**Kick-off memo: tracked automatic screw weight sounding machine**

Soil survey crews test house plots by screw weight (Swedish) sounding. Working the rod by hand is slow and heavy. They need an automatic tester on a rubber-tracked carrier that one person walks behind. We plan 60 machines a year.

**The test, to JIS A 1221**
- Rods are 19 mm in diameter and 750 mm long. The screw point is 200 mm long and 33.3 mm at its widest.
- The load on the rod is 0.05, 0.15, 0.25, 0.50, 0.75 and 1.0 kN. When the rod stops sinking, it is turned at 25 rpm. Half-turns are logged for each 250 mm.
- Depth is 10 m with added rods, each driven in one stroke.
- Peak torque is 210 N·m. Rods are drawn out with 1.5 kN.
- The free head rises at 160 mm/s.

**Power**
- The tester runs from a 100 V AC, 1.6 kVA generator that rides along. It measures 510 x 290 x 425 mm and weighs 21 kg.

**Travel**
- The machine passes a 1.1 m gap. Ready for transport, it is at most 2.1 m long and 1.3 m high.
- It weighs at most 450 kg and can be lifted by a sling.
- It does at least 2 km/h on the level and climbs a 15° ramp.
- Average ground pressure stays under 25 kPa, because plots are often freshly filled.

**People and site**
- One person readies the tester for travel and sets it up again, with no more than 250 N of hand force. The tester must not be able to topple while this is done.
- Travel stops when the operator lets go. One stop control halts rod, head and travel.
- The machine works outdoors in rain, mud and dust.

Processes and suppliers are open.

---

## What the numbers ask for

A load of 1.0 kN is the weight of 102 kg. Drawing rods adds 1.5 kN to the weight of the head, so the lift must pull 2.5 kN. Turning takes 210 N·m at peak. On the 15° ramp at 450 kg, climbing takes 4.41 kN x sin 15° = 1.14 kN. Rolling resistance, taken as 10 %, adds 0.43 kN, so the tracks must push 1.57 kN.

## Main choices

| Question | Chosen | Alternative, and why it loses |
|---|---|---|
| Loading the rod | A carriage of 102 kg that rests on the rod | A force-controlled press must chase the rod when it drops into a soft layer; a weight follows by itself |
| Place of the lift drive | On the carriage, climbing a fixed chain | A winch on the mast takes the 9 kg motor out of the dead load; another weight would replace it |
| Travel height | Mast and stand fold back 58° | A fixed mast stands 1,670 mm high against 1,300 allowed |
| Gripping the rod | Three balls in grooves | Friction jaws need 210 N·m / 9.5 mm = 22 kN at the surface, so about 150 kN of clamping at a friction of 0.15 |
| Ground contact | Two rubber tracks | Four tyres with patches of 150 x 100 mm give 4.41 kN / 0.06 m² = 74 kPa |

## A carriage that is its own weight

By estimate, the carriage's frame, lift unit, chuck unit and three iron weights of about 7.6 kg make up the 102 kg. The weights hang on two horns and come off by hand.

A sprocket of 17 teeth (pitch radius 43 mm) climbs a 10A roller chain on the mast's back. A 400 W brake gearmotor drives it through 30:1 and gears of 22, 32 and 42 teeth, 57:1 in all. It gives 2.7 N·m x 57 x 0.87 / 0.043 m = 3.1 kN against the 2.5 kN needed. Two sprag clutches let it drive only upward, so the carriage can rest fully on the rod. They hold 276 N·m; the drive's peak is 4.2 kN x 0.043 m = 180 N·m. For the smaller loads, motor torque holds back part of the weight, and a load cell in the chuck reads what remains.

The mast is a 101.6 mm square box of 3 mm sheet with a 31.75 mm square rail on each side. Eight eccentric cam followers, in rows 285 mm apart, run on the rails. With all 2.5 kN at the rod, 265 mm ahead, the mast bends with 663 N·m. That gives about 32 MPa at its window, with the rails ignored. The stroke is 765 mm: a rod, and 15 mm for the balls to find the next grooves.

## Turning a muddy rod

Three 12 mm balls in a hollow shaft enter grooves 4.5 mm deep. A sprung sleeve locks them; pressing it down 14 mm frees the rod. The second 400 W motor drives through 40:1 and a 21/35-tooth chain: 2.3 N·m x 66.7 x 0.87 = 133 N·m continuously at 25 rpm, and 210 N·m briefly. A freewheel lets a sinking point spin ahead of the motor.

This motor has a spring-applied brake too, as the lift motor has. Without it the drive would coast to rest, and after a stop the rod could still wind in a glove or sleeve. The brake also holds the twist of a deep string of rods, so the controller eases the motor back before the brake closes; after a stop it does this at the restart, before a rod is freed.

Two roller bearings take the chain's pull and let the shaft float. Two ball bearings between them bring only thrust to the load cell.

The rod is 42CrMo4 at 40 HRC (yield 1,100 MPa), because peak torque tightens a joint to an estimated 930 MPa.

## Tracks, deck and folding

The tracks are 150 mm wide, with 780 mm between sprocket and idler axles. A 2.1 kW petrol engine, V-belt and crawler gearbox give 180 N·m for both tracks. At 105 mm radius that is 1.71 kN. Steering clutches work from hand levers. A spring brake closes when a third lever is let go, in neutral too.

Controller and generator ride on the right, the rods on the left. The generator's 510 x 290 mm fit its tray, 541 x 306 mm inside. Two feet at the front steady the deck while testing.

To fold the mast, the operator takes the weights off and lowers the carriage. A catch holds the stand down until the carriage's last 12 mm press it open. A plunger locks the folded mast.

## Making 60 a year

This volume suits tube, plate and simple castings without press tools.

| Pieces | Material | Process, and what it asks of the shape |
|---|---|---|
| Frame, deck, stand, carriage | S235; S355 frame sides | Sawn and laser-cut, welded, painted; bolted tubes get liners |
| Mast; rails | S235; S355 | Two folded channels meet under the rails; rails stay bare |
| Covers, trays, hood | DC01, mostly 1.5 to 1.9 mm | Laser-cut and folded, with open corners |
| Track wheels, drive sprockets, weights | Cast iron | Sand-cast with 2° draft; only working faces machined |
| Hubs, roller axles, lift shaft | C45 | Turned |
| Gears, chain sprockets, rod, idler axle | 42CrMo4 | Turned; teeth hobbed or milled; lift teeth hardened |
| Chuck shaft, sleeve, gear pin | 16MnCr5 | Case-hardened and ground |
| Screw point | 42CrMo4 | Investment-cast, hardened |

Engine, gearbox, tracks, motors, inverters, bearings, chains, clutches, sensors and generator are bought.

## One cable to a moving head

An 18 mm cable runs from the controller under the deck, in five clips, and rises in a free arc to the carriage. A 13 mm hose goes on to the chuck unit. Each has a plug, so either unit comes off alone. A pilot loop through the plugs stops the drives if one is drawn.

The stop button cuts both inverters' torque and the supply of both motors' brakes, which then close, and earths the engine's magneto.

## Assembly and service

1. Fit engine, gearbox, belt and tracks to the welded frame.
2. Bolt on deck and handlebar, and pin on the feet.
3. Slide the carriage onto the mast from below, bolt the mast to the stand, and pin the stand to the deck.
4. Add the finished lift and chuck units, then controller and generator.

Slide pads are set from outside, followers by spanner flats on their bosses inside the carriage. The lift gears are greased through a small cover.

## Check against the brief

| Target | Verdict |
|---|---|
| 60 a year | Processes fit; shop hours and suppliers' capacity to be worked out |
| Rod, point, stroke | Met: rod 19.05 x 750, point 200 x 33.3, stroke 765 against 750 mm |
| Load steps | To be tested; 0.05 kN is only 1.7 % of the 3 kN cell's range, so its error there has to be worked out first |
| 25 rpm, 210 N·m | 25 rpm met up to 133 N·m; the peak asks 3.6 N·m of a 2.3 N·m motor and 126 of a 138 N·m freewheel, which their makers must confirm; ball grooves open, see below |
| 1.5 kN pull | Met: 3.1 kN against 2.5 kN |
| 160 mm/s, free head | Met: 1.0 kN x 0.16 m/s / 0.87 = 184 W of 400 W; at full pull the motor manages 400 W x 0.87 / 2.5 kN = about 140 mm/s |
| Half-turns for each 250 mm | Depth encoder and turn pickup provided; to be tested |
| 10 m depth | To be tested in the ground |
| 1.6 kVA supply | To be tested: 800 W / 0.8 + 77 W = 1.1 kW, but both inverters at their limit of 8 A would take the whole 1.6 kVA; these limits must be set lower, to leave the 24 V supply its share |
| 1.1 m gap | Met: 934 mm over foot plate and generator strap |
| 2.1 m long, 1.3 m high | Met: 1,895 and 1,168 mm, folded with the feet up |
| 450 kg | Met by estimate: 350 kg, perhaps 380; to be weighed |
| Sling lift | Four eyes round the centre of mass; to be proof-loaded |
| 2 km/h | Met: 63 rpm x 0.66 m a turn = 2.5 km/h |
| 15° ramp | Push met at the estimated 380 kg, 1.71 against 1.32 kN; at 450 kg the 9 % to spare hangs on the rolling resistance, to be measured; balance and brake hold to be worked out and tested |
| 25 kPa | Met: 4.41 kN / (2 x 0.78 x 0.15 m²) = 19 kPa at 450 kg |
| 250 N by hand | Estimated 190 N; to be tested |
| No toppling | Open: catch and latch hold the mast only upright and folded; between them it falls if let go, so its pivot needs a brake that holds it at any angle |
| Stop functions | Provided; stopping to be tested, with the chuck's run-on past the freewheel. Open on a slope: the button stops the engine, but the tracks' brake waits for its lever; the button must close it too |
| Rain, mud, dust | Seals and gaskets fitted; to be tested |

Not settled: at peak torque the ball's contact reaches the groove's broken edge, at an estimated 3.8 GPa. A race of 56 HRC bears 4.1 GPa, but the rod has 40 HRC, so before release its grooves must be hardened or the contact eased.

Trade-offs I accept:
- The track rollers stand on fixed rockers, so they follow stones less well than pivoting ones.
- Edges of the large sheets are brushed by hand.

design.py (build123d, millimetres) builds the pieces and their assembly, and ends with product, the parts list, where each made piece names the folder of its shop programs. Its other words: bodies: what moves as one, the first standing still; joins: how the copies of a body hold; joints: a tree, each at 0 in the pose drawn; stops: copies that meet at the end of a range; couples: gears, screws, belts and cables; followers: pushed along until they touch; rolls: how it runs on the floor; springs: their two ends; cables: drawn only; order: each copy with the way it comes from, and how far; show: about six seconds of the product at work; along: threaded on before the wire is fixed; digs: goes into the ground; yearly: how many are made in a year; spec: the ratings, loads, sizes and flows of such a product; drives: what moves each axis; tools: tool points with their payload. Part 1 of 7:

FILE: design.py
"""Automatic screw weight sounding machine on a rubber-tracked carrier.

x points forward, y to the machine's left, z up; the origin lies on the floor under the mast's centre.
"""

from math import acos, asin, atan, atan2, cos, degrees, dist, hypot, pi, radians, sin, sqrt, tan

from build123d import *


# ---------------------------------------------------------------- stock and standards
T15, T19, T23, T30, T48, T64, T79, T95, T127, T159, T190 = 1.52, 1.9, 2.28, 3.04, 4.76, 6.35, 7.94, 9.53, 12.7, 15.88, 19.05
THIN_WALL, PIPE_WALL, THICK_WALL = 1.5, 2.3, 3  # of tubes
PITCH = {3: 0.5, 4: 0.7, 5: 0.8, 6: 1, 8: 1.25, 10: 1.5, 12: 1.75, 14: 2}  # ISO 261 coarse threads
CLEAR = {3: 3.4, 4: 4.5, 5: 5.5, 6: 6.6, 8: 9, 10: 11, 12: 13.5}  # ISO 273 clearance holes
TAP_DRILL = {3: 2.5, 4: 3.3, 5: 4.2, 6: 5, 8: 6.8, 10: 8.5, 12: 10.2, 14: 12}
KEY_6, KEY_8, LOW_KEY = (6, 6, 3.5, 2.8), (8, 7, 4, 3.3), (8, 5, 3.1, 2)  # DIN 6885: width, height, depth in shaft and hub; sprag clutches take the low key of sheet 3
BEARING_6204, BEARING_6006, BEARING_6007 = (20, 47, 14), (30, 55, 13), (35, 62, 14)  # ISO 15
ROLLER_NU1007, ROLLER_NU1008, NEEDLE_HK2524, CLUTCH_30 = (35, 62, 14), (40, 68, 15), (25, 32, 24), (30, 62, 16)
WHEEL_SEAL, LOWER_SEAL, UPPER_SEAL = (28, 47, 7), (42, 55, 7), (45, 55, 7)  # DIN 3760
PRESS, SMALL_PRESS = 0.06, 0.04  # interference of a pressed seat, over and under 30 across
GRIP = 0.02  # interference on the outer ring of a bearing, ISO 286 N7, and on a dowel
EASE = 0.02  # clearance of an outer ring, a pilot or a dowel that slides into its seat, ISO 286 H7
CLUTCH_GRIP = 0.04  # and on that of a sprag clutch, which carries torque
SHAFT_GRIP = 0.01  # and in an inner ring that turns under load, ISO 286 k6
ROLLER_GRIP = 0.025  # and in that of a roller bearing, which no nut holds, ISO 286 m5
SLIP = 0.05  # clearance of a keyed hub that slides onto a bearing seat, ISO 286 F7
LEAD_IN = 0.5
EDGE_BREAK = 0.3  # on cut edges that a hand meets, where the piece is too large to tumble
# The seams and the open tube ends of each weldment are dressed with a flap disc before it is painted.
FLAT_WASHERS = {4: (4.3, 9, 0.8), 5: (5.3, 10, 1), 8: (8.4, 16, 1.6), 10: (10.5, 20, 2)}  # ISO 7089
CLINCH_HOLE, STUD_D = 6.4, 4  # for a self-clinching M5 nut and M4 stud
VENT = 4  # lets the air out of a tube that is welded shut
WASHER_T, AXLE_THREAD, END_THREAD = T48, 18, 14  # depths of the M10 and M8 threads in shaft ends and plate edges
LINERS = {8: (12.7, 1.9, 12.8), 10: (15.875, PIPE_WALL, 16)}  # bolt: diameter, wall and hole of the pipe that lines a tube round it
TAPPING_HOLE = 3.8  # for a 4.8 tapping screw
THIN_ROD, THIN_BEND, GRAB_D, GRAB_BEND, ROD_BEND = 9.525, 14.5, 12.7, 19.5, 30  # round bar for handles, and the radii that it is bent to

# ---------------------------------------------------------------- running gear
TRACK_Y, TRACK_W = 225, 150
TRACK_PITCH, TRACK_LINKS, DRIVE_TEETH = 60, 37, 11
WHEEL_R, CARCASS, TREAD = 100, 14, 14
AXLE_Z = WHEEL_R + CARCASS + TREAD
WHEELBASE = (TRACK_LINKS - DRIVE_TEETH) * TRACK_PITCH / 2
IDLER_X = 140
SPROCKET_X = IDLER_X - WHEELBASE
ROLLER_R, ROLLER_SPAN, ROCKER_X, ROCKER_RISE = 62, 260, -280, 50
ROLLER_Z = CARCASS + TREAD + ROLLER_R
ROCKER_GAP, ROCKER_SHAFT_D = 126, 31.75
HUB_L, HUB_D, HUB_SEAT, WHEEL_W, BOSS_D, SPOKES = 118, 62, 58, 28, 78, 6
WHEEL_PRESS = 0.04  # ISO 286 H7/r6; a light fit, since the bearing seats lie right under the wheels
DRAFT = 2
DRIVE_HUB_W, DRIVE_SHAFT_D, DRIVE_KEY_L, HUB_SPACER_D = 60, 30, 56, 25.4
BEARING_SPAN = HUB_L - 2 * WHEEL_SEAL[2]  # over a wheel's two bearings, which lie behind lip seals
IDLER_AXLE_D, TENSION_Y, TENSION_X, IDLER_TRAVEL = 28.575, 110, 212, (-25, 31)
TENSION_EYE_D, TENSION_NOSE, TENSION_STUD_L = 50, (32, 24), 110

# ---------------------------------------------------------------- track frame, engine and gearbox
FRAME_Y, FRAME_T = 125, T64  # inner face of a side plate
BED_Z, BELT_TAKE_UP = 305, 24
WEB_Z, WEB_H = 165, 165  # the plates that brace the frame's towers
ENGINE_X, CRANK_H, ENGINE_FEET = -980, 106, [(dx, y) for dx in (-81, 81) for y in (-60, 20)]
ENGINE_Z = BED_Z + T48
CRANK_Z = ENGINE_Z + CRANK_H
INPUT_X, INPUT_Z, BELT_Y = -850, 215, -165
ENGINE_PULLEY_R, GEARBOX_PULLEY_R, STAGE = 30, 60, 2.9
GEARBOX_BOLTS = [(dx, dz) for dx in (-42, 42) for dz in (-26, 26)]
GEARBOX_TUBE_D, GEARBOX_FLANGE, GEARBOX_Y = 48, (106, 74, 16), FRAME_Y - T15  # a shim on each side fills the room that lets the gearbox into the welded frame
BELT_L, BELT_H, BELT_SPAN = 31 * 25.4, 8, hypot(INPUT_X - ENGINE_X, INPUT_Z - CRANK_Z)  # ISO 4184 section A, cogged; its inside length
BELT_SLOPE = degrees(atan2(INPUT_Z - CRANK_Z, INPUT_X - ENGINE_X))
# A jockey pulley presses on the back of the slack run. With it and the engine slackened in their slots, the belt goes over the rims by hand; together they take up 5 % of stretch
JOCKEY_R, JOCKEY_W, JOCKEY_ALONG, JOCKEY_SLOT = 35, 20, 110, (12, 76)  # along the line of centres, and the slot's ends behind that line
COVER_Y, COVER_DEPTH, COVER_POSTS = -198, 55, [(-874, 292), (-1031, 282)]
BUMPER_D, BUMPER_BEND, BUMPER_X, BUMPER_Z = 19.05, 45, -1190, 278

# ---------------------------------------------------------------- deck
DECK_Z, TUBE, TUBE_WALL = 380, 38.1, 1.9
DECK_TUBE_Z = DECK_Z - T23 - TUBE / 2
DECK_UNDER = DECK_Z - T23 - TUBE
LOW_TUBE_Z = DECK_UNDER - TUBE / 2
INNER_Y, OUTER_Y = 150, 301
DECK_FRONT, DECK_REAR, DECK_TAIL, RIGHT_RAIL_END, LOW_RAIL_FRONT = 430, -721, -1000, -570, -450
BEARER_XS, DECK_BOLT_Y = (20, -540), 90
REAR_TUBE_END = -255
OUTRIGGER_L, SHELF_XS, RACK_XS = 225, (-410, -60), (-980, -700)
SHELF_Y = -OUTER_Y - TUBE / 2 - OUTRIGGER_L
SHELF_RAIL, SHELF_FRONT, SHELF_REAR = 25.4, -20, -450
TRAY_X, TRAY_Y, TRAY_L, TRAY_W, TRAY_H = -862, -415, 545, 310, 55
EYE_X, REAR_EYE_XS, EYE_Z, EYE_R = 280, (-520, -935), 412, 48  # four eyes surround the centre of mass; the right rear one stands between generator and controller
CLIP_XS, CLIP_REACH, MAIN_CABLE_D, CLIP_T = [340 - 205 * k for k in range(5)], 19, 18, 2  # clips hold the main cable under the right inner rail, clear of the track
LEAD_CLIP_SPOTS, LEAD_CLIP_REACH = [(-485, -205, 135), (-580, -110, 135), (-675, -33, 180)], 12  # screws and headings of those that hold the engine's stop lead on the deck
CLAMP_X, CLAMP_Y, FINGER_L = 345, 250, 52
FOOT_Y, FOOT_TUBE_D, FOOT_TUBE_WALL, FOOT_TUBE_L, FOOT_TUBE_Z = 290, 41.275, 4.5, 200, 210
FOOT_X = DECK_FRONT + T30 + FOOT_TUBE_D / 2
POST_D, POST_L, FOOT_PLATE, FOOT_PLATE_HOLES, FOOT_SCREW_H = 31.75, 405, 130, 96, 20
FOOT_SLEEVE_D, FOOT_SLEEVE_WALL, FOOT_FORK_Y = 19.05, 3.3, FOOT_TUBE_D / 2 + 0.5  # FOOT_FORK_Y: from the tube's axis to a cheek
FOOT_PIVOT_X, FOOT_PIVOT_Z = FOOT_X - (FOOT_TUBE_D + FOOT_SLEEVE_D) / 2, 396
LOCK_PIN_D, LOCK_PIN_PLAY, LOCK_PIN_Z = 12, 0.3, 305
LOCK_PIN_GRIP, LOCK_PIN_PULL = 60, 75  # from its head to its balls, which stand clear of the welded and painted fork, and its way out
LOCK_PIN_X = FOOT_X + (FOOT_TUBE_D + LOCK_PIN_D) / 2 + LOCK_PIN_PLAY
QUIVER_Y, QUIVER_W = 226, 84
FENDER_X, FENDER_Y = -790, 262

# ---------------------------------------------------------------- handlebar
BAR_D, BAR_Y, BAR_Z, BAR_BEND = 22.225, 205, 785, 60
BAR_PATH = [(DECK_REAR, BAR_Y, DECK_Z + T64), (DECK_REAR, BAR_Y, 470), (-930, BAR_Y, BAR_Z), (-1090, BAR_Y, BAR_Z), (-1270, 258, BAR_Z)]
BAR_BOLT_YS = (95, 170)
CHEEK_Y = BAR_Y - BAR_D / 2 - T30
CONSOLE_X, CONSOLE_Z, CONSOLE_BOLT_Y, CONSOLE_HOLE, CONSOLE_HOLE_Y = -1035, 805, 55, 16, 60
REST_X, REST_Z, REST_Y, REST_TUBE, REST_RUNG_Z = -1010, 1020, 110, 19.05, 900
REST_FOOT_Z = CONSOLE_Z + T19 + T79
REST_LEAN = degrees(atan2(REST_X - CONSOLE_X, REST_Z - REST_TUBE / 2 - REST_FOOT_Z))
GRIP_D, GRIP_L = 30, 115
LEVER_PIVOT, LEVER_TIP, LEVER_CABLE, LEVER_NIPPLE = (-25, 14), (-78, 126), -59, 10  # of a hand lever, across and along its bar: it swings 30 degrees, and pulls 17.5 of cable
LEVER_SWING = degrees(asin((-GRIP_D / 2 - LEVER_PIVOT[0]) / dist(LEVER_PIVOT, LEVER_TIP)) + atan2(LEVER_PIVOT[0] - LEVER_TIP[0], LEVER_TIP[1] - LEVER_PIVOT[1]))
THUMB_PIVOT, THROTTLE_SWING, SHIFT_SWING = (32, 9), 30, 25
STAY_X, STAY_W, STAY_END, STAY_BOLT_ZS = -1068, 32, 18, (278, 735)

# ---------------------------------------------------------------- stand and mast
STAND_TUBE, STAND_Y, STAND_FRONT, STAND_MITRE = 60.325, 187, 400, 30
STAND_Z = DECK_Z + STAND_TUBE / 2
STAND_TOP = DECK_Z + STAND_TUBE
STAND_INNER = STAND_Y - STAND_TUBE / 2
PIVOT_X, PIVOT_D, PIVOT_TO_END, LUG_GAP = -90, 12, 17, STAND_TUBE + 2
MAST, MAST_WALL, MAST_TOP, RAIL = 101.6, T30, 1580, 31.75
MAST_FOOT_Z = STAND_TOP + T127
MAST_BOLTS = [(x, y) for x in (-30, 30) for y in (-30, 30)]
RAIL_Y, RAIL_Z, RAIL_TOP = (MAST + RAIL) / 2, 465, MAST_TOP + 16  # the upper rollers stay on the rails with the buffers squeezed
HANDLE_TOP, HANDLE_L = DECK_Z + 1290, 400
MAST_WINDOW, MAST_WINDOW_R, MAST_WINDOW_Z, MAST_HOLE, MAST_HOLE_Z = (72, 52), 12, 880, 25, 790
MAST_SIDE_HOLE, MAST_SIDE_X, MAST_SIDE_ZS = 6, 30, [560 + 240 * k for k in range(5)]
MAST_DRAIN = 12  # a half-round gap in the seam behind the mast's foot lets out the rain that comes in at the window, upright and folded
TILT = degrees(atan2(PIVOT_X - REST_X, REST_Z - STAND_Z) + asin((-MAST / 2 - REST_TUBE / 2 - PIVOT_X) / hypot(PIVOT_X - REST_X, REST_Z - STAND_Z)))
LATCH_R, LATCH_THREAD, LATCH_PITCH, LATCH_PIN, LATCH_STROKE = 90, 16, 1.5, 8, 8  # a plunger in the left outer lug locks the folded mast
LIFT_PITCH, LIFT_ROLLER, LIFT_PIN, LIFT_TEETH, LIFT_LINKS = 15.875, 10.16, 5.08, 17, 55  # ISO 606 10A chain, with a connecting link at each end
LINK_H, LINK_T, LINK_GAP, CHAIN_ROOM = 15, 2, 13.9, 1.7  # its plates, the gap between the outer ones, and the room to the mast that takes up the welded mast's errors
CHAIN_X = -MAST / 2 - CHAIN_ROOM - LINK_H / 2
LIFT_R = LIFT_PITCH * LIFT_TEETH / (2 * pi)

# ---------------------------------------------------------------- carriage
STROKE_UP, STROKE_DOWN = 225, 540  # a rod's length, and 15 for the balls to find the next rod's grooves
BEAM_REAR, BEAM_FRONT, BEAM_Z, BEAM_TOP, BEAM_Y = -165, 391, 1030, 1130, 107
GUIDE_REAR, GUIDE_FRONT, GUIDE_TOP = -54, 66, 1385
FOLLOWER_D, FOLLOWER_W, FOLLOWER_Y, FOLLOWER_ZS = 26, 12, 69, (1065, 1350)
FOLLOWER_SHANK, FOLLOWER_THREAD, FOLLOWER_PITCH, ECCENTRIC = 11, 12, 1.25, 0.3  # the stud of a CFH10-1
FOLLOWER_BOSS_D, BOSS_PILOT, BOSS_FLATS = 22, (14, 4), (19, 18)  # turned by its flats, a boss sets its roller against the rail
FOLLOWER_X = (RAIL + FOLLOWER_D) / 2
PAD_D, PAD_L, PAD_PLAY = 12, 32, 0.3  # screws with an acetal tip guide the carriage sideways; they are set and changed from outside
EAR_Y, KNOB_XS, EAR_SCREW_XS = 137, (-30, 272), (-140, 95)
BASE_TOP = BEAM_TOP + T95
# Buffers end the stroke just past the limit switches: two on the guide meet the mast's handle, and the beam lands on two on the stand.
# The upper pair stalls the drive from full speed within 13, and the sprocket is 18 from the chain's anchor when they touch
TOP_BUFFER, FOOT_BUFFER = (25, 25, 6, 12), (50, 45, 10, 20)  # diameter, height, and the stud's size and length
TOP_BUFFER_Y, FOOT_BUFFER_X, BEAM_EDGE_Y = 101, -25, BEAM_Y + T79 / 2
LIFT_ENDS = (STAND_TOP + FOOT_BUFFER[1] - BEAM_Z, HANDLE_TOP - RAIL - TOP_BUFFER[1] - GUIDE_TOP)
# A catch on the stand falls under a keeper on the deck. Only the last 12 of the carriage's way down press it open, so the mast can't be folded with the carriage up
CATCH_X, CATCH_Z, CATCH_BOSS, CATCH_SHOULDER = 65, 455, 13, (12, 10)
CATCH_TAIL, CATCH_HEEL, CATCH_ROUND = (-40, 41), (-26, 5), 6  # centres of its rounded corners, from its pivot
CATCH_THROAT, CATCH_BITE, CATCH_PLAY, KEEPER_W = 15, 14, 2, 36
CATCH_SWING = degrees(atan2(CATCH_HEEL[1], -CATCH_HEEL[0]) - asin((STAND_TOP + CATCH_ROUND - CATCH_Z) / hypot(*CATCH_HEEL)))  # until its heel meets the stand

# ---------------------------------------------------------------- lift unit
HOOD_REAR, HOOD_FRONT, HOOD_RIGHT, HOOD_LEFT, HOOD_TOP = -200, -55, -166, 182, 1372
MODULE, DRIVE_GEAR, MIDDLE_GEAR, INPUT_GEAR, LIFT_REDUCER = 2, 22, 32, 42, 30
LIFT_X, LIFT_Z = CHAIN_X - LIFT_R, 1190
LIFT_MOTOR_X = -135
MIDDLE_Z = LIFT_Z + sqrt((MODULE * (MIDDLE_GEAR + INPUT_GEAR) / 2) ** 2 - (LIFT_X - LIFT_MOTOR_X) ** 2)
LIFT_MOTOR_Z = MIDDLE_Z + MODULE * (DRIVE_GEAR + MIDDLE_GEAR) / 2
LIFT_MOTOR_BOLTS = [(a, b) for a in (-45, 45) for b in (-45, 45)]
GEAR_PLATE_Y, BEARING_PLATE_Y, GEAR_Y = -88, 20, -122
GEAR_PLATE_SCREW_XS, BEARING_PLATE_SCREW_XS = (-180, -130, -88), (-135, -88)
GEAR_PLATE_DOWEL_XS, BEARING_PLATE_DOWEL_XS, DOWEL_D, DOWEL_L, DOWEL_DEPTH = (-160, -70), (-149, -73), 6, 16, 10
DIAMOND_D, DIAMOND_H, DIAMOND_W, DIAMOND_LAND = 5.98, 7, 4.5, 1.2  # each plate's rear pin is relieved along the plate, and takes up 0.1 either way in the distance of the holes
DIAMOND_COLLAR, DIAMOND_RECESS = (8, 2), (8.5, 2.2)  # it is pressed down to its collar, which the plate's foot shuts in a recess of the base
BEARING_LIP, END_FLOAT, LIFT_SPACER_L = 46, 0.3, 5
ENCODER_BOLT, LIFT_SPIGOT = 35, 50
LIMIT_X, LIMIT_YS = -82, (-38, -20)
HOOD_SCREW_XS = (-175, -85)
LIFT_SOCKET_Y, LIFT_SOCKET_Z, SOCKET_BOLTS = 95, 1215, [(a, b) for a in (-41.5, 41.5) for b in (-16, 16)]
SWITCH_Y, SWITCH_Z, SWITCH_BOLT, GROMMET_Y, GROMMET_Z = -60, 1320, 45, -135, 1240
# All sockets sit in a bracket on the base, and are wired before the hood goes on; its notches slide down over them. What the hood carries hangs on one plug outside
BRACKET_REAR, BRACKET_LEFT, BRACKET_FRONT, BRACKET_RIGHT, BRACKET_H = HOOD_REAR + T15 + 0.5, HOOD_LEFT - T15 - 0.5, -84, 31, 106
BRACKET_SCREWS, NOTCH_PLAY, JOG_SOCKET_Y, JOG_SOCKET_Z = [(-172, 100), (-172, 156), (-105, 130)], 2, 70, 1168
SOCKET_FLANGE = (93, 43)  # size 10B
HOSE_D, SIGNAL_D = 13, 5
HOSE_SIZES, SIGNAL_SIZES = (23, 20, HOSE_D), (12, 16, SIGNAL_D)  # round connectors: coupling thread, panel thread, cable
COUNTER_X, COUNTER_Z, HOSE_X, HOSE_Z = -172, 1165, -120, 1195
CHAIN_Z = LIFT_Z - 38 * LIFT_PITCH  # the lowest roller

# ---------------------------------------------------------------- chuck unit
ROD_X, ROD_D, ROD_L, ROD_THREAD, ROD_PITCH, ROD_STUD = 265, 19.05, 750, 14, 1.5, 20
ROD_SOCKET, SOCKET_MOUTH, ROD_FLATS, ROD_FLAT_ZS = 24, (14.3, 3), (17, 18), (45, ROD_L - 17)  # the mouth takes the end of the male thread, which runs out with no groove
TURN_PITCH, TURN_ROLLER, MOTOR_TEETH, CHUCK_TEETH, TURN_LINKS, TURN_REDUCER = 12.7, 7.92, 21, 35, 50, 40  # ISO 606 08A chain
MOTOR_R, CHUCK_R = (TURN_PITCH * teeth / (2 * pi) for teeth in (MOTOR_TEETH, CHUCK_TEETH))
CHAIN_SPAN = TURN_PITCH * (TURN_LINKS - (MOTOR_TEETH + CHUCK_TEETH) / 2) / 2
for _ in range(9):
    CHAIN_SLANT = asin((CHUCK_R - MOTOR_R) / CHAIN_SPAN)
    CHAIN_SPAN = (TURN_LINKS * TURN_PITCH - pi * (CHUCK_R + MOTOR_R) - 2 * CHAIN_SLANT * (CHUCK_R - MOTOR_R)) / (2 * cos(CHAIN_SLANT))
MOTOR_Y = -31
MOTOR_X = ROD_X - sqrt(CHAIN_SPAN**2 - MOTOR_Y**2)
CHAIN_ANGLE = degrees(asin(-MOTOR_Y / CHAIN_SPAN))
TURN_CHAIN_Z, TURN_TOOTH_W, CHAIN_TAKE_UP = 1092, 7.2, 3
BASE_REAR, BASE_Y = 68, 156
PEDESTAL, PEDESTAL_H, MOTOR_BOLTS = 124, 68, [(a, b) for a in (-48, 48) for b in (-48, 48)]
PEDESTAL_SEAT, PEDESTAL_BORE = (70, 30), 48
MOTOR_Z = BASE_TOP + PEDESTAL_H
HOUSING_D, HOUSING_SPIGOT, HOUSING_Z, HOUSING_PCD = 104, 72, 1118, 88
BEARING_Z, CELL_H, CAP_D, CAP_H, CAP_PCD = 1130, 23, 92, 20, 78
# Two roller bearings take the chain's pull and let the shaft float along its axis. Two ball bearings between them stand clear of the bore, and bring only the rod's thrust to the load cell.
THRUST_Z, THRUST_BORE, CELL_PLAY, CAP_RECESS = BEARING_Z + ROLLER_NU1007[2], 64, 0.3, 3
CELL_Z = THRUST_Z + 2 * BEARING_6007[2]
CELL_D, CELL_PLUG_D = THRUST_BORE - 0.2, 8
UPPER_BEARING_Z = CELL_Z + CELL_H + CELL_PLAY
HOUSING_TOP = UPPER_BEARING_Z + ROLLER_NU1008[2] - CAP_RECESS
CHUCK_HUB_Z, CHUCK_HUB_H, LOCK_NUT_H, SHAFT_Z, SHAFT_TOP = 1084, 32, 8, 1073, 1326
SHAFT_BORE, SHAFT_HEAD, SPRING_Z = 19.5, 34, 1234
BALL_D, BALL_Z, GROOVE_DEPTH, GROOVE_L, GROOVE_RAMP = 12, 1289, 4.5, 40, 30
BALL_R = ROD_D / 2 - GROOVE_DEPTH + BALL_D / 2
BALL_HOLE, BALL_MOUTH, BALL_HOLE_DEPTH = 12.2, 11.5, 7.6  # the narrow mouth keeps a ball in when the chuck is empty
SLEEVE_D, SLEEVE_TRAVEL, SLEEVE_H = 63, 14, 57
SLEEVE_Z = SPRING_Z + SLEEVE_TRAVEL
SLEEVE_CONE, SLEEVE_LAND, RACE_R, RACE_DEPTH = 25, 2.5, 7, 0.15  # a flat cone pushes the balls in, and they bear in a ground race; balls, holes and sleeve are greased
SPRING_WIRE, SPRING_D, SPRING_L, SPRING_FREE = 3, 47, 38, 52
DISC_D, DISC_Z, DISC_PCD = 122, 1253, 70
COLLAR_D, COLLAR_Z, COLLAR_H, COLLAR_PIN = 57, SLEEVE_Z + SLEEVE_H, 17, 5
ROD_TOP = 1328
POINT_L, POINT_NECK, POINT_D = 200, 20, 33.3  # JIS A 1221
ROD_RISE = SHAFT_Z - (ROD_TOP - ROD_L - POINT_NECK)
POINT_WIDTHS = [(0, 3), (25, 10), (50, 16.5), (75, 22.5), (100, 27.5), (125, 31.5), (150, POINT_D), (175, 31.5), (200, 27.6)]
PICKUP_D, PICKUP_ANGLE, PICKUP_GAP = 12, 228, 1.5  # it looks at the chuck sprocket's teeth where the chain has left them
PICKUP_X, PICKUP_Y = ROD_X + CHUCK_R * cos(radians(PICKUP_ANGLE)), CHUCK_R * sin(radians(PICKUP_ANGLE))
PICKUP_L = BASE_TOP - TURN_CHAIN_Z - TURN_TOOTH_W / 2 - PICKUP_GAP
JUNCTION_X, JUNCTION_Y = 352, 30
HORN_D, HORN_Y, HORN_REAR, HORN_BEND_X = 19.05, 135, 300, 490
HORN_Z = BASE_TOP + HORN_D / 2
WEIGHT, WEIGHT_H, WEIGHT_T, WEIGHT_Z, GRAB_SPAN = 210, 195, 24.3, 1092, 110
GRAB_Z = HORN_Z + (HORN_D + GRAB_D) / 2 - GRAB_SPAN / 2

# ---------------------------------------------------------------- controller
CASE_X, CASE_L, CASE_W, CASE_H, CASE_Y = -235, 420, 305, 402, -235  # CASE_Y: the wall toward the mast
CASE_FRONT, CASE_OUTER, CASE_TOP = CASE_X + CASE_L / 2, CASE_Y - CASE_W, DECK_Z + CASE_H
CASE_MID_Y = CASE_Y - CASE_W / 2
WINDOW_W, WINDOW_H = 295, 300
DOOR_SCREWS = [(x, z) for x in (-180, 180) for z in (75, 360)]
PANEL_SCREWS = [(x, y) for x in (-195, 195) for y in (-138, 138)]
PANEL_UNITS = {"Display": (-70, 55, 170, 110), "Keypad": (-70, -70, 170, 70), "Printer": (110, 60, 90, 100)}  # x, y and the cut-out
STOP_AT, STOP_GASKET, STOP_RECESS = (110, -70), (22, 27, 1.25), (28, 1)  # the stop button seals on a washer in a recess of its collar
CASE_SOCKET_Z, INLET_Y, INLET_Z, CASE_GRAB_Z = 440, -455, 470, 700
BREAKER_Y, BREAKER_Z, BREAKER_DEPTH = -375, 520, 55  # worked from outside, under a flap in the rear wall
LIP_W, LIP_H, STOP_LEAD_Y, STOP_LEAD_Z = 16, 34, -275, 460
AIR_SLOTS_Y, FILTER, LOUVRE_T = -52, (220, 110, 6), 3
DIN_Z, DIN_L, DIN_BOLT = 490, 330, 154
BOARD_Z, BOARD_L, BOARD_W, BOARD_T, BOARD_HOLES, STANDOFF_H = 640, 120, 80, 1.6, [(x, y) for x in (-55, 55) for y in (-35, 35)], 10
BOARD_PLUGS = {"supply": (-35, -30), "stop lead": (-16, -30), "lift inverter": (5, -30), "turn inverter": (33, -30), "contactor": (-50, 0), "brake": (-50, 19), "tester": (50, 0), "Display": (-36, 30), "Keypad": (-12, 30), "Printer": (12, 30), "stop": (36, 30)}
DIN_UNITS = {"Contactor": (-78, 45, 80, 85), "Power supply": (-30, 40, 90, 100), "Inverter": (30, 68, 128, 130)}  # x, width, height, depth
INVERTER_PITCH, INVERTER_BOLTS = 76, (-52, 52)
RESISTOR_X, RESISTOR_Z, RESISTOR_BOLTS = 150, 660, (-72, 72)
FAN, FAN_T, FAN_Z, FAN_BOLTS = 80, 25, 610, [(a, b) for a in (-35.75, 35.75) for b in (-35.75, 35.75)]
GASKET_T, GASKET_GAP = 1.5, FLAT_WASHERS[5][2]  # a washer on each screw lets the foam be squeezed by a third
BEZEL, BEZEL_GAP = 5, 1  # the rim of a panel unit, and the room that its barbs leave for its gasket
WALL_EARTH, PANEL_EARTH, DOOR_EARTH, HOOD_EARTH, BRACKET_EARTH = (-170, 590), (150, -112), (-125, 125), (-178, 1210), (-165, 1180)
INVERTER_XS = [DIN_UNITS["Inverter"][0] + INVERTER_PITCH * k for k in range(2)]

UP, DOWN, AHEAD, BACK, LEFT, RIGHT = (0, 0, 1), (0, 0, -1), (1, 0, 0), (-1, 0, 0), (0, 1, 0), (0, -1, 0)
SIDES = (-1, 1)  # right, left
ON_BASE = (Align.CENTER, Align.CENTER, Align.MIN)


# ================================================================ ways of building
def at(x=0.0, y=0.0, z=0.0, way=UP, across=None):
    """A place: the piece's z points along way, its x along across."""
    return Location(Plane((x, y, z), x_dir=across or (LEFT if way in (AHEAD, BACK) else AHEAD), z_dir=way))


def out(side):
    return LEFT if side > 0 else RIGHT


def flanks(y, t, x=0.0, z=0.0):
    """The right and the left place of an upright plate whose inner face is y from the middle."""
    return [at(x, -y, z, RIGHT), at(x, y + t, z, RIGHT)]


def polar(r, angle):
    return r * cos(radians(angle)), r * sin(radians(angle))


def circle_of(d, count, start=0):
    return [polar(d / 2, start + 360 * k / count) for k in range(count)]


def blind_thread(d, depth):
    """A tapped hole at the current locations, drilled three pitches deeper than its thread."""
    Hole(d / 2, depth)
    Hole(TAP_DRILL[d] / 2, depth + 3 * PITCH[d])


def led_in_bore(d, depth):
    """A seat with a lead-in at the current locations."""
    CounterSinkHole(d / 2, d / 2 + LEAD_IN, depth, 90)


def rims(plate):
    """The outline of a flat piece, on both its faces."""
    faces = plate.faces().filter_by(Plane.XY).sort_by(Axis.Z)
    return faces[0].outer_wire().edges() + faces[-1].outer_wire().edges()


def folded_rims(sheet, t):
    """The outline of a sheet with square folds, on both its faces."""
    borders = [edge for face in sheet.faces() if face.area > face.outer_wire().length * t / 2 + 1 for edge in face.outer_wire().edges()]
    return [edge for edge in borders if borders.count(edge) == 1]


def sunk_head(d, depth=3):
    """A screw's head in its pocket, on a bought unit, at the current locations."""
    add(barrel(d, -depth, d) - barrel(0.75 * d, -depth, -depth / 3), mode=Mode.SUBTRACT)


def cut_flats(across, length, z):
    """Two spanner flats, facing along x, about the height z."""
    with Locations(*((s * across, 0, z) for s in SIDES)):
        Box(across, 2 * across, length, mode=Mode.SUBTRACT)


def flat_bar(length, width, t, holes=(), corner=0.0):
    """A rectangular plate about the origin with holes (x, y, d)."""
    with BuildPart() as bar:
        with BuildSketch():
            Rectangle(length, width)
            if corner:
                fillet(vertices(), corner)
            for x, y, d in holes:
                with Locations((x, y)):
                    Circle(d / 2, mode=Mode.SUBTRACT)
        extrude(amount=t)
    return bar.part


def square_tube(size, wall, length, holes=(), vent=False):
    """A square tube along z, with holes (z, d) through both walls along y."""
    with BuildPart() as tube:
        with BuildSketch():
            RectangleRounded(size, size, 2 * wall)
            RectangleRounded(size - 2 * wall, size - 2 * wall, wall, mode=Mode.SUBTRACT)
        extrude(amount=length)
        for z, d in holes:
            with Locations(at(0, size / 2, z, LEFT)):
                Hole(d / 2, size)
        if vent:
            with Locations(at(0, -size / 2, length / 2, RIGHT)):
                Hole(VENT / 2, size / 2)
    return tube.part


def ring(bore, outside, width, edge=0.0):
    with BuildPart() as piece:
        Cylinder(outside / 2, width, align=ON_BASE)
        Hole(bore / 2)
        if edge:
            chamfer(edges().filter_by(GeomType.CIRCLE), edge)
    return piece.part


def half_section(outside, inside=(), edge=LEAD_IN):
    """The sketch of a turned piece from its steps (diameter, length) up from z = 0, its outer corners chamfered."""
    def corners(steps):
        z, found = 0, []
        for d, length in steps:
            found += [(d / 2, z), (d / 2, z + length)]
            z += length
        return found
    rim = corners(outside)
    points = rim + corners(inside or [(0, rim[-1][1])])[::-1]
    outline = []
    for a, b, c in zip(points[-1:] + points, points, points[1:] + points[:1]):
        if b[0] > 0 and (b[0] - a[0]) * (c[1] - b[1]) > (b[1] - a[1]) * (c[0] - b[0]):
            size = min(edge, 0.4 * dist(a, b), 0.4 * dist(b, c))
            outline += [tuple(v + (w - v) * size / dist(b, end) for v, w in zip(b, end)) for end in (a, c)]
        else:
            outline.append(b)
    with BuildSketch(Plane.XZ) as section:
        Polygon(*outline, align=None)
    return section.sketch


def turned(outside, inside=(), edge=LEAD_IN):
    with BuildPart() as piece:
        revolve(half_section(outside, inside, edge), Axis.Z)
    return piece.part


def bent_rod(points, d, radius, wall=0.0):
    """Rod or tube through the corners of its centre line."""
    with BuildPart() as rod:
        with BuildLine() as line:
            FilletPolyline(*points, radius=radius)
        with BuildSketch(Plane(points[0], z_dir=Vector(points[1]) - Vector(points[0]))):
            Circle(d / 2)
            if wall:
                Circle(d / 2 - wall, mode=Mode.SUBTRACT)
        sweep(path=line.line)
    return rod.part


def hoop(span, height):
    """The centre line of a U that stands on the plane z = 0."""
    return [(-span / 2, 0, 0), (-span / 2, 0, height), (span / 2, 0, height), (span / 2, 0, 0)]


def folded(points, t):
    """The section of a bent sheet that lies to the left of its corner points; the inner radius is its thickness."""
    ways = [(Vector(b) - Vector(a)).normalized() for a, b in zip(points, points[1:])]
    lefts = [Vector(-w.Y, w.X) for w in ways]
    inner = [Vector(p) + (a + b) * t / (1 + a.dot(b)) for p, a, b in zip(points, lefts[:1] + lefts, lefts + lefts[-1:])]
    with BuildSketch() as section:
        Polygon(*points, *((p.X, p.Y) for p in inner[::-1]), align=None)
        bends = [(p, q) if a.cross(b).Z > 0 else (q, p) for p, q, a, b in zip(points[1:], inner[1:], ways, ways[1:])]
        for corners, radius in zip(zip(*bends), (2 * t, t)):
            fillet([v for v in vertices() if any((Vector(v) - Vector(p)).length < 0.01 for p in corners)], radius)
    return section.sketch


def pan(points, height, t, holes=(), flat=()):
    """A sheet with a flange bent up from each side of its anticlockwise outline, but for those that face the ways in flat; the corners stay open."""
    with BuildPart() as sheet:
        with BuildSketch(mode=Mode.PRIVATE) as floor:
            Polygon(*points, align=None)
            offset(amount=-2 * t, kind=Kind.INTERSECTION)
            chamfer(vertices(), t)
        extrude(floor.sketch, amount=t)
        for edge in floor.sketch.edges().filter_by(lambda e: e.length > 4 * t):
            outward = (edge @ 1 - edge @ 0).normalized().cross(Vector(UP))
            outward *= 1 if outward.dot(edge @ 0.5 - floor.sketch.face().center()) > 0 else -1
            if any(outward.dot(Vector(way)) > 0.99 for way in flat):
                continue
            with BuildSketch(Plane(edge @ 0.5, x_dir=outward, z_dir=outward.cross(Vector(UP)))):
                add(folded([(-t, 0), (2 * t, 0), (2 * t, height)], t))
            extrude(amount=edge.length / 2, both=True)
        for x, y, d in holes:
            with Locations((x, y, t)):
                Hole(d / 2, t)
    return sheet.part


def cut_keyseat(d, z, size, length):
    """A DIN 6885 seat on the +x side of a shaft along z."""
    extrude(Plane((d / 2 - size[2], 0, z), x_dir=UP, z_dir=AHEAD) * key_outline(size[0], length), amount=d, mode=Mode.SUBTRACT)


def key_outline(width, length):
    with BuildSketch() as outline:
        SlotOverall(length, width)
    return outline.sketch


def keyway_top(d, size):
    return d / 2 + size[3]


def cut_keyway(d, size):
    """A DIN 6885 keyway on the +x side of a bore along z."""
    Box(keyway_top(d, size), size[0], 400, align=(Align.MIN, Align.CENTER, Align.CENTER), mode=Mode.SUBTRACT)


def all_round(tooth, count):
    """The face inside a polar pattern of one tooth's outline."""
    face = Face(Wire([edge.rotate(Axis.Z, 360 * k / count) for k in range(count) for edge in tooth.edges()]))
    return face if face.normal_at().Z > 0 else -face


def pitch_radius(pitch, count):
    return pitch / 2 / sin(pi / count)


def chain_teeth(pitch, roller, count):
    """A chain wheel's outline with a gap on +x, midway between the smallest and the largest gap of ISO 606; the tips stand a little beyond the blank."""
    root, tip = pitch_radius(pitch, count) - roller / 2, pitch_radius(pitch, count) + 0.27 * pitch
    seat, seat_angle = 0.505 * roller + 0.035 * roller ** (1 / 3), 130 - 90 / count
    flank = roller * (0.06 * (count + 2) + 0.004 * (count**2 + 180))
    foot, centre = (Vector(root + seat, 0) + Vector(polar(r, 180 - seat_angle / 2)) for r in (seat, seat + flank))
    top = degrees(atan2(centre.Y, centre.X) - acos((centre.length**2 + tip**2 - flank**2) / (2 * centre.length * tip)))
    with BuildLine() as tooth:
        ThreePointArc((foot.X, -foot.Y), (root, 0), foot)
        for side in SIDES:
            RadiusArc((foot.X, side * foot.Y), polar(tip, side * top), -side * flank)
        Line(polar(tip, top), polar(tip, 360 / count - top))
    return all_round(tooth.line, count)


def climbing_teeth(pitch, roller, count):
    """The outline of a sprocket that climbs a straight chain, with a gap on +x: seats for the rollers, and flanks on which they roll off."""
    r, seat = pitch * count / (2 * pi), roller / 2 + 0.1
    flank = [polar(r * hypot(1, t), degrees(seat / r + t - atan(t)) + degrees(0.2 / r) * k) for k, t in enumerate((0, sqrt(0.28 * pitch / r), sqrt(0.56 * pitch / r)))]
    near, far = flank, [Vector(x, -y).rotate(Axis.Z, 360 / count) for x, y in flank]
    with BuildLine() as tooth:
        ThreePointArc((flank[0][0], -flank[0][1]), (r - seat, 0), flank[0])
        ThreePointArc(*near)
        Line(near[2], far[2])
        ThreePointArc(*far[::-1])
    return all_round(tooth.line, count)


BACKLASH = 0.1


def gear_teeth(count):
    """A spur gear's outline, 20 degrees, with a tooth on +x; the tips stand a little beyond the blank."""
    r = MODULE * count / 2
    base, root, tip = r * cos(radians(20)), r - 1.25 * MODULE, r + 1.1 * MODULE
    involute = lambda radius: tan(acos(base / radius)) - acos(base / radius)
    half = lambda radius: degrees((pi * MODULE / 2 - BACKLASH) / (2 * r) + involute(r) - involute(max(radius, base)))
    low = max(base, root + 0.3)
    spot = lambda radius, side, turn=0: polar(radius, turn + side * half(radius))
    with BuildLine() as tooth:
        for side in SIDES:
            Line(spot(root, side), spot(low, side))
            ThreePointArc(spot(low, side), spot((low + tip) / 2, side), spot(tip, side))
        Line(spot(tip, -1), spot(tip, 1))
        Line(spot(root, 1), spot(root, -1, 360 / count))
    return all_round(tooth.line, count)


def spoke_windows(inner, outer, spoke, count, depth):
    """The rooms between a cast wheel's spokes, drafted both ways from its middle plane."""
    with BuildPart() as rooms:
        for z in (-depth, depth):
            for level in (0, z):
                grow = abs(level) * tan(radians(DRAFT))
                with BuildSketch(Plane.XY.offset(level)):
                    ends = [(r, 180 / count - degrees(asin((spoke / 2 - grow) / r))) for r in (inner - grow, outer + grow)]
                    with BuildLine():
                        for r, a in ends:
                            ThreePointArc(polar(r, -a), (r, 0), polar(r, a))
                        for side in SIDES:
                            Line(*(polar(r, side * a) for r, a in ends))
                    make_face()
                    fillet(vertices(), 5 + grow)
            loft(ruled=True)
    return [rooms.part.rotate(Axis.Z, 360 * (k + 0.5) / count) for k in range(count)]


def wheel_section(bore, boss, boss_w, web, rim_in, rim, rim_w, draft=0):
    """Half the section of a cast wheel about z = 0: boss, web and rim. With draft, its outside is as cast."""
    lean = lambda high, angle=DRAFT: high / 2 * tan(radians(angle))
    upper = [(bore / 2, boss_w / 2), (boss / 2, boss_w / 2), (boss / 2 + lean(boss_w - web), web / 2), (rim_in - lean(rim_w - web), web / 2), (rim_in, rim_w / 2), (rim, rim_w / 2)]
    with BuildSketch(Plane.XZ) as section:
        Polygon(*upper, *([(rim + lean(rim_w, draft), 0)] if draft else []), *((r, -z) for r, z in upper[::-1]), align=None)
        fillet(vertices().filter_by(lambda v: abs(abs(v.Y) - web / 2) < 0.01), 3)
        if not draft:
            chamfer(vertices().filter_by(lambda v: min(abs(v.X - bore / 2), abs(v.X - rim)) < 0.01), LEAD_IN)
    return section.sketch


# ================================================================ running gear
IDLER_SHAPE = dict(boss=BOSS_D, boss_w=WHEEL_W, web=12, rim_in=WHEEL_R - 12, rim=WHEEL_R, rim_w=WHEEL_W)
IDLER_WINDOWS = (BOSS_D / 2 + 5, WHEEL_R - 17, 18, SPOKES, 8)
ROLLER_SHAPE = dict(boss=BOSS_D - 4, boss_w=WHEEL_W, web=12, rim_in=ROLLER_R - 9, rim=ROLLER_R, rim_w=WHEEL_W)
DRIVE_SHAPE = dict(boss=56, boss_w=DRIVE_HUB_W, web=10, rim_in=WHEEL_R - 14, rim=WHEEL_R - 2, rim_w=18)
DRIVE_WINDOWS = (36, WHEEL_R - 19, 18, 5, 7)


def make_idler_wheel():
    with BuildPart() as wheel:
        revolve(wheel_section(HUB_SEAT, **IDLER_SHAPE), Axis.Z)
        add(spoke_windows(*IDLER_WINDOWS), mode=Mode.SUBTRACT)
    return wheel.part


def make_roller_wheel():
    with BuildPart() as wheel:
        revolve(wheel_section(HUB_SEAT, **ROLLER_SHAPE), Axis.Z)
    return wheel.part


def drive_teeth():
    """The sprocket's toothed rim, drafted both ways from its middle plane."""
    with BuildPart() as rim:
        for z in (-9, 9):
            for level in (0, z):
                less = abs(level) * tan(radians(DRAFT))
                corners = [(r - less, a - degrees(less / r) * a / abs(a)) for r, a in ((WHEEL_R, -8.6), (WHEEL_R + 12, -3.4), (WHEEL_R + 12, 3.4), (WHEEL_R, 8.6))]
                with BuildLine(mode=Mode.PRIVATE) as tooth:
                    Polyline(*(polar(*corner) for corner in corners))
                    ThreePointArc(polar(*corners[-1]), polar(WHEEL_R - less, 180 / DRIVE_TEETH), polar(WHEEL_R - less, 360 / DRIVE_TEETH + corners[0][1]))
                with BuildSketch(Plane.XY.offset(level)):
                    add(all_round(tooth.line, DRIVE_TEETH))
            loft(ruled=True)
        Hole(WHEEL_R - 8)
    return rim.part


def make_drive_sprocket():
    with BuildPart() as wheel:
        revolve(wheel_section(DRIVE_SHAFT_D, **DRIVE_SHAPE), Axis.Z)
        add(drive_teeth())
        add(spoke_windows(*DRIVE_WINDOWS), mode=Mode.SUBTRACT)
        cut_keyway(DRIVE_SHAFT_D, KEY_8)
    return wheel.part


def make_wheel_hub():
    """The wheels shrink the bearing seats by the rest of their grip, which the bearings' clearance C4 takes up; one seat is deeper, so that the spacer alone sets the bearings apart."""
    seat, width = BEARING_6204[1], BEARING_6204[2] + WHEEL_SEAL[2]
    return turned([(HUB_SEAT + WHEEL_PRESS, WHEEL_W), (HUB_D, HUB_L - 2 * WHEEL_W), (HUB_SEAT + WHEEL_PRESS, WHEEL_W)], [(seat - GRIP / 2, width), (40, HUB_L - 2 * width - 0.4), (seat - GRIP / 2, width + 0.4)])


def make_hub_spacer():
    return ring(HUB_SPACER_D - 2 * PIPE_WALL, HUB_SPACER_D, BEARING_SPAN - 2 * BEARING_6204[2])


def make_axle_ring():
    """Clamps a wheel bearing's inner ring; the lip seal runs on it."""
    length = (ROCKER_GAP - BEARING_SPAN) / 2
    return turned([(WHEEL_SEAL[0], length)], [(BEARING_6204[0] + 0.1, length)])


def make_roller_axle():
    with BuildPart() as axle:
        revolve(half_section([(BEARING_6204[0], ROCKER_GAP)]), Axis.Z)
        with Locations(at(z=ROCKER_GAP), at(way=DOWN)):
            blind_thread(10, AXLE_THREAD)
    return axle.part


IDLER_AXLE_L = 2 * TRACK_Y + ROCKER_GAP


def make_idler_axle():
    with BuildPart() as axle:
        revolve(half_section([(BEARING_6204[0], ROCKER_GAP), (IDLER_AXLE_D, IDLER_AXLE_L - 2 * ROCKER_GAP), (BEARING_6204[0], ROCKER_GAP)]), Axis.Z)
        with Locations(at(z=IDLER_AXLE_L), at(way=DOWN)):
            blind_thread(10, AXLE_THREAD)
    return axle.part


def make_tension_eye():
    """Draws the axle forward by a stud, and leaves its section whole where it bends most: 460 N m give 200 MPa."""
    with BuildPart() as eye:
        with BuildSketch():
            Circle(TENSION_EYE_D / 2)
            RectangleRounded(*TENSION_NOSE, 2, align=(Align.MIN, Align.CENTER))
            Circle(IDLER_AXLE_D / 2 + 0.2, mode=Mode.SUBTRACT)
        extrude(amount=T190)
        with Locations(at(TENSION_NOSE[0], 0, T190 / 2, AHEAD)):
            Hole(10 / 2, TENSION_NOSE[0])
    return eye.part


def rocker(pivot_hole):
    """The arched plate that carries two rollers. The inner one is welded to its shaft."""
    with BuildPart() as plate:
        with BuildSketch():
            with BuildLine(mode=Mode.PRIVATE) as arch:
                ThreePointArc((-ROLLER_SPAN / 2, -ROCKER_RISE), (0, 0), (ROLLER_SPAN / 2, -ROCKER_RISE))
            SlotArc(arch.line.edge(), 64)
            Circle(pivot_hole / 2, mode=Mode.SUBTRACT)
            with Locations(*((s * ROLLER_SPAN / 2, -ROCKER_RISE) for s in SIDES)):
                Circle(CLEAR[10] / 2, mode=Mode.SUBTRACT)
        extrude(amount=T64)
        chamfer(rims(plate), EDGE_BREAK)
    return plate.part


def make_outer_rocker():
    return rocker(CLEAR[10])


def make_inner_rocker():
    return rocker(ROCKER_SHAFT_D + 0.4)


ROCKER_SHAFT_L = 2 * TRACK_Y + ROCKER_GAP


def make_rocker_shaft():
    with BuildPart() as shaft:
        Cylinder(ROCKER_SHAFT_D / 2, ROCKER_SHAFT_L, align=ON_BASE)
        with Locations(at(z=ROCKER_SHAFT_L), at(way=DOWN)):
            blind_thread(10, AXLE_THREAD)
    return shaft.part


def make_axle_washer():
    return ring(CLEAR[10], 38, WASHER_T)


def make_shaft_washer():
    return ring(CLEAR[8], 36, WASHER_T)


def make_gear_washer():
    return ring(CLEAR[8], 30, WASHER_T)


def make_pin_washer():
    return ring(CLEAR[12], 38, WASHER_T)


def track_stations(shift):
    """One place for each link on the track's inner face, with y pointing outward."""
    cord = DRIVE_TEETH * TRACK_PITCH / (2 * pi)
    for k in range(TRACK_LINKS):
        half, s = divmod((k + shift) * TRACK_PITCH, TRACK_LINKS * TRACK_PITCH / 2)
        bend = degrees(max(s - WHEELBASE, 0) / cord)
        yield Pos(WHEELBASE * (half % 2), 0) * Rot(0, 0, 180 * half) * Pos(min(s, WHEELBASE), 0) * Rot(0, 0, -bend) * Pos(0, WHEEL_R)


def make_track():
    with BuildPart() as tread:
        with BuildSketch(Plane.XZ.offset(-AXLE_Z + WHEEL_R - 4)):
            Polygon((-2, 6), (14, 6), (-2, TRACK_W / 2 - 2), (-22, TRACK_W / 2 - 2), align=None)
        extrude(amount=TREAD + 12)
    with BuildPart() as guide:
        with BuildSketch(Plane.XY.offset(13), Plane.XY.offset(-27)):
            Polygon((-13, 2), (-7, -18), (7, -18), (13, 2), align=None)
        extrude(amount=14)
    with BuildPart() as track:
        with BuildSketch():
            with Locations((WHEELBASE / 2, 0)):
                SlotCenterToCenter(WHEELBASE, 2 * (WHEEL_R + CARCASS))
                SlotCenterToCenter(WHEELBASE, 2 * WHEEL_R, mode=Mode.SUBTRACT)
        extrude(amount=TRACK_W / 2, both=True)
        add([p * tread.part for p in track_stations(0)] + [p * tread.part.mirror(Plane.XY) for p in track_stations(0.5)])
        with BuildSketch():
            with Locations((WHEELBASE / 2, 0)):
                SlotCenterToCenter(WHEELBASE, 2 * AXLE_Z)
        extrude(amount=TRACK_W, both=True, mode=Mode.INTERSECT)
        add([p * guide.part for p in track_stations(0.5)])
        with Locations(*track_stations(0)):
            Box(35, 70, 22, mode=Mode.SUBTRACT)
    return track.part

# ================================================================ track frame
def make_frame_side():
    (front, rear), nose = BEARER_XS, TENSION_X + 18
    with BuildPart() as plate:
        with BuildSketch():
            Polygon((nose, 88), (nose, 170), (130, 190), (front + 30, DECK_UNDER - 4), (front - 30, DECK_UNDER - 4), (front - 95, 205), (rear + 95, 205), (rear + 30, DECK_UNDER - 4),
                    (rear - 30, DECK_UNDER - 4), (rear - 70, BED_Z), (-1130, BED_Z), (-1130, 250), (-790, 250), (SPROCKET_X - 62, 175), (SPROCKET_X - 62, 84), (SPROCKET_X + 100, 84), (SPROCKET_X + 130, 105), (60, 105), (90, 88), align=None)
            fillet(vertices(), 6)
            with Locations((SPROCKET_X, AXLE_Z - 50)):  # the gearbox's axle tube is led in at the mouth, and located by the slot's end
                SlotCenterToCenter(100, GEARBOX_TUBE_D + 0.4, rotation=90, mode=Mode.SUBTRACT)
                Trapezoid(GEARBOX_TUBE_D + 16, 32, 70, mode=Mode.SUBTRACT)
            with Locations((IDLER_X + sum(IDLER_TRAVEL) / 2, AXLE_Z)):
                SlotCenterToCenter(IDLER_TRAVEL[1] - IDLER_TRAVEL[0], IDLER_AXLE_D + 0.5, mode=Mode.SUBTRACT)
            with Locations((ROCKER_X, ROLLER_Z + ROCKER_RISE)):
                Circle(ROCKER_SHAFT_D / 2 + 0.2, mode=Mode.SUBTRACT)
            with Locations(*((SPROCKET_X + dx, AXLE_Z + dz) for dx, dz in GEARBOX_BOLTS), (STAY_X, STAY_BOLT_ZS[0]), *COVER_POSTS):
                Circle(CLEAR[8] / 2, mode=Mode.SUBTRACT)
        extrude(amount=FRAME_T)
        chamfer(rims(plate), EDGE_BREAK)
    return plate.part


def make_gearbox_shim():
    """Slides up between the gearbox's flange and the frame; it is cut from the sheet that fills the gap."""
    length, height, _ = GEARBOX_FLANGE
    with BuildPart() as shim:
        add(flat_bar(length, height, T15, [(dx, dz, CLEAR[8]) for dx, dz in GEARBOX_BOLTS], 3))
        with BuildSketch():
            with Locations((0, height / 2)):
                SlotCenterToCenter(height, GEARBOX_TUBE_D + 2, rotation=90)
        extrude(amount=T15, mode=Mode.SUBTRACT)
    return shim.part


def make_bearer():
    return square_tube(TUBE, TUBE_WALL, 2 * FRAME_Y, [(FRAME_Y + s * DECK_BOLT_Y, LINERS[10][2]) for s in SIDES])


def make_frame_web():
    return flat_bar(2 * FRAME_Y, WEB_H, T30)


def liner(bolt):
    d, wall, _ = LINERS[bolt]
    return ring(d - 2 * wall, d, TUBE)


def make_large_liner():
    return liner(10)


def make_small_liner():
    return liner(8)


def make_tension_lug():
    return flat_bar(50, 30, T79, [(0, 0, CLEAR[10])], 2)


def make_engine_bed():
    """The engine slides in its slots to tension the belt."""
    with BuildPart() as bed:
        with BuildSketch():
            RectangleRounded(230, 2 * FRAME_Y + FRAME_T, 8)
            with Locations(*ENGINE_FEET):
                SlotCenterToCenter(BELT_TAKE_UP, CLEAR[8], mode=Mode.SUBTRACT)
            with Locations((0, 70)):
                Circle(25, mode=Mode.SUBTRACT)  # oil drain
        extrude(amount=T48)
    return bed.part


BUMPER_PATH = hoop(2 * (FRAME_Y + FRAME_T) + BUMPER_D, 98)


def make_bumper():
    return bent_rod(BUMPER_PATH, BUMPER_D, BUMPER_BEND)


def belt_wraps(behind, grow=0.0):
    """The belt's arcs on clutch, jockey and gearbox pulley, with x along the line of centres: centre, radius (negative where it bends backward), first angle and sweep."""
    wheels = [((0, 0), ENGINE_PULLEY_R + grow), ((JOCKEY_ALONG, -behind), grow - JOCKEY_R - BELT_H), ((BELT_SPAN, 0), GEARBOX_PULLEY_R + grow)]
    leaves = [degrees(atan2(b[1] - a[1], b[0] - a[0]) - acos((ra - rb) / dist(a, b))) for (a, ra), (b, rb) in zip(wheels, wheels[1:] + wheels[:1])]
    return [(centre, r, meets, (left - meets) % (360 if r > 0 else -360)) for (centre, r), meets, left in zip(wheels, leaves[-1:] + leaves, leaves)]


def belt_arcs(behind, grow=0.0):
    """Start, middle and end of each."""
    return [[Vector(centre) + Vector(polar(r, first + turn * k / 2)) for k in range(3)] for centre, r, first, turn in belt_wraps(behind, grow)]


def belt_length(behind):
    arcs = belt_arcs(behind)
    return sum(r * radians(turn) for _, r, _, turn in belt_wraps(behind)) + sum((b[0] - a[2]).length for a, b in zip(arcs, arcs[1:] + arcs[:1]))


def jockey_spot(behind):
    """x and z of the jockey pulley's axis."""
    (ax, az), (bx, bz) = polar(JOCKEY_ALONG, BELT_SLOPE), polar(behind, BELT_SLOPE - 90)
    return ENGINE_X + ax + bx, CRANK_Z + az + bz


JOCKEY_BEHIND = sum(JOCKEY_SLOT) / 2  # where it makes a new belt tight
for _ in range(20):
    JOCKEY_BEHIND += belt_length(JOCKEY_BEHIND) - BELT_L


def on_cover(x, z):
    return ENGINE_X - x, z - CRANK_Z


COVER_OUTLINE = [on_cover(*corner) for corner in ((-920, 470), (-776, 275), (-776, 138), (-905, 138), (-1045, 255), (-1045, 470))]
COVER_POST_D, COVER_POST_L, SHIELD_Y = 15.875, -COVER_Y - T15 - FRAME_Y - FRAME_T, COVER_Y + COVER_DEPTH


def make_belt_cover(edge=EDGE_BREAK):
    with BuildPart() as cover:
        add(pan(COVER_OUTLINE, COVER_DEPTH, T15, [(*on_cover(*post), CLEAR[6]) for post in COVER_POSTS]))
        if edge:
            chamfer(edges().group_by(Axis.Z)[-1], edge)
    return cover.part


def make_belt_shield():
    """Shuts the belt cover from behind, and carries the jockey pulley in a slot."""
    with BuildPart() as shield:
        with BuildSketch():
            Polygon(*COVER_OUTLINE, align=None)
            fillet(vertices(), 5)
            SlotCenterToCenter(BELT_TAKE_UP, 30, mode=Mode.SUBTRACT)
            with Locations(on_cover(INPUT_X, INPUT_Z)):
                Circle(25, mode=Mode.SUBTRACT)
            with Locations(*(on_cover(*post) for post in COVER_POSTS)):
                Circle(COVER_POST_D / 2 + 0.15, mode=Mode.SUBTRACT)
            with Locations(on_cover(*jockey_spot(sum(JOCKEY_SLOT) / 2))):
                SlotCenterToCenter(JOCKEY_SLOT[1] - JOCKEY_SLOT[0] + CLEAR[8] / 2, CLEAR[8], rotation=90 - BELT_SLOPE, mode=Mode.SUBTRACT)
        extrude(amount=T30)
        chamfer(rims(shield), EDGE_BREAK)
    return shield.part


def make_cover_post():
    """Screwed to the frame by itself, so that shield and jockey pulley stay put when the cover is off."""
    with BuildPart() as post:
        Cylinder(COVER_POST_D / 2, COVER_POST_L, align=ON_BASE)
        for end, d in ((at(way=DOWN), 8), (at(z=COVER_POST_L), 6)):
            with Locations(end):
                blind_thread(d, AXLE_THREAD)
    return post.part


def make_fender():
    with BuildPart() as fender:
        extrude(folded([(0, 0), (-50, 0), (-85, -50), (-85, -130)], T19), amount=52, both=True)
        with Locations(*(at(x, 0, s * (OUTER_Y - FENDER_Y), LEFT) for x in (-14, -34) for s in SIDES)):
            Hole(5.5 / 2, T19)
    return fender.part


# ================================================================ deck
INNER_RAIL_L = DECK_FRONT - DECK_REAR - TUBE / 2
LEFT_RAIL_L, RIGHT_RAIL_L, LOW_RAIL_L = DECK_FRONT - DECK_TAIL, DECK_FRONT - RIGHT_RAIL_END, LOW_RAIL_FRONT - DECK_TAIL
CROSS_TUBE_L, BAY_TUBE_L, REAR_TUBE_L = 2 * INNER_Y - TUBE, OUTER_Y - INNER_Y - TUBE, OUTER_Y - TUBE / 2 - REAR_TUBE_END
FENDER_SCREW_XS = (FENDER_X - 14, FENDER_X - 34)


def drilled_rail(length, rear, screw_xs):
    """A deck tube that begins at x = rear, with holes for tapping screws in its underside."""
    with BuildPart() as rail:
        add(square_tube(TUBE, TUBE_WALL, length))
        with Locations(*(at(0, -TUBE / 2, x - rear, RIGHT) for x in screw_xs)):
            Hole(TAPPING_HOLE / 2, TUBE / 2)
    return rail.part


def make_inner_rail():
    return drilled_rail(INNER_RAIL_L, DECK_REAR + TUBE / 2, CLIP_XS)


def make_left_rail():
    return drilled_rail(LEFT_RAIL_L, DECK_TAIL, FENDER_SCREW_XS)


def make_low_rail():
    return drilled_rail(LOW_RAIL_L, DECK_TAIL, FENDER_SCREW_XS)


def make_right_rail():
    return square_tube(TUBE, TUBE_WALL, RIGHT_RAIL_L)


def make_cross_tube():
    return square_tube(TUBE, TUBE_WALL, CROSS_TUBE_L, [(CROSS_TUBE_L / 2 + s * DECK_BOLT_Y, LINERS[10][2]) for s in SIDES])


def make_rear_tube():
    return square_tube(TUBE, TUBE_WALL, REAR_TUBE_L, [(OUTER_Y - TUBE / 2 - s * y, LINERS[8][2]) for s in SIDES for y in BAR_BOLT_YS])


def make_bay_tube():
    return square_tube(TUBE, TUBE_WALL, BAY_TUBE_L, vent=True)


def make_outrigger():
    return square_tube(TUBE, TUBE_WALL, OUTRIGGER_L, vent=True)


def make_shelf_rail():
    return square_tube(SHELF_RAIL, TUBE_WALL, SHELF_FRONT - SHELF_REAR)


CABLE_HOLE, CABLE_WINDOW = (-640, -204), (90, 55, 15)
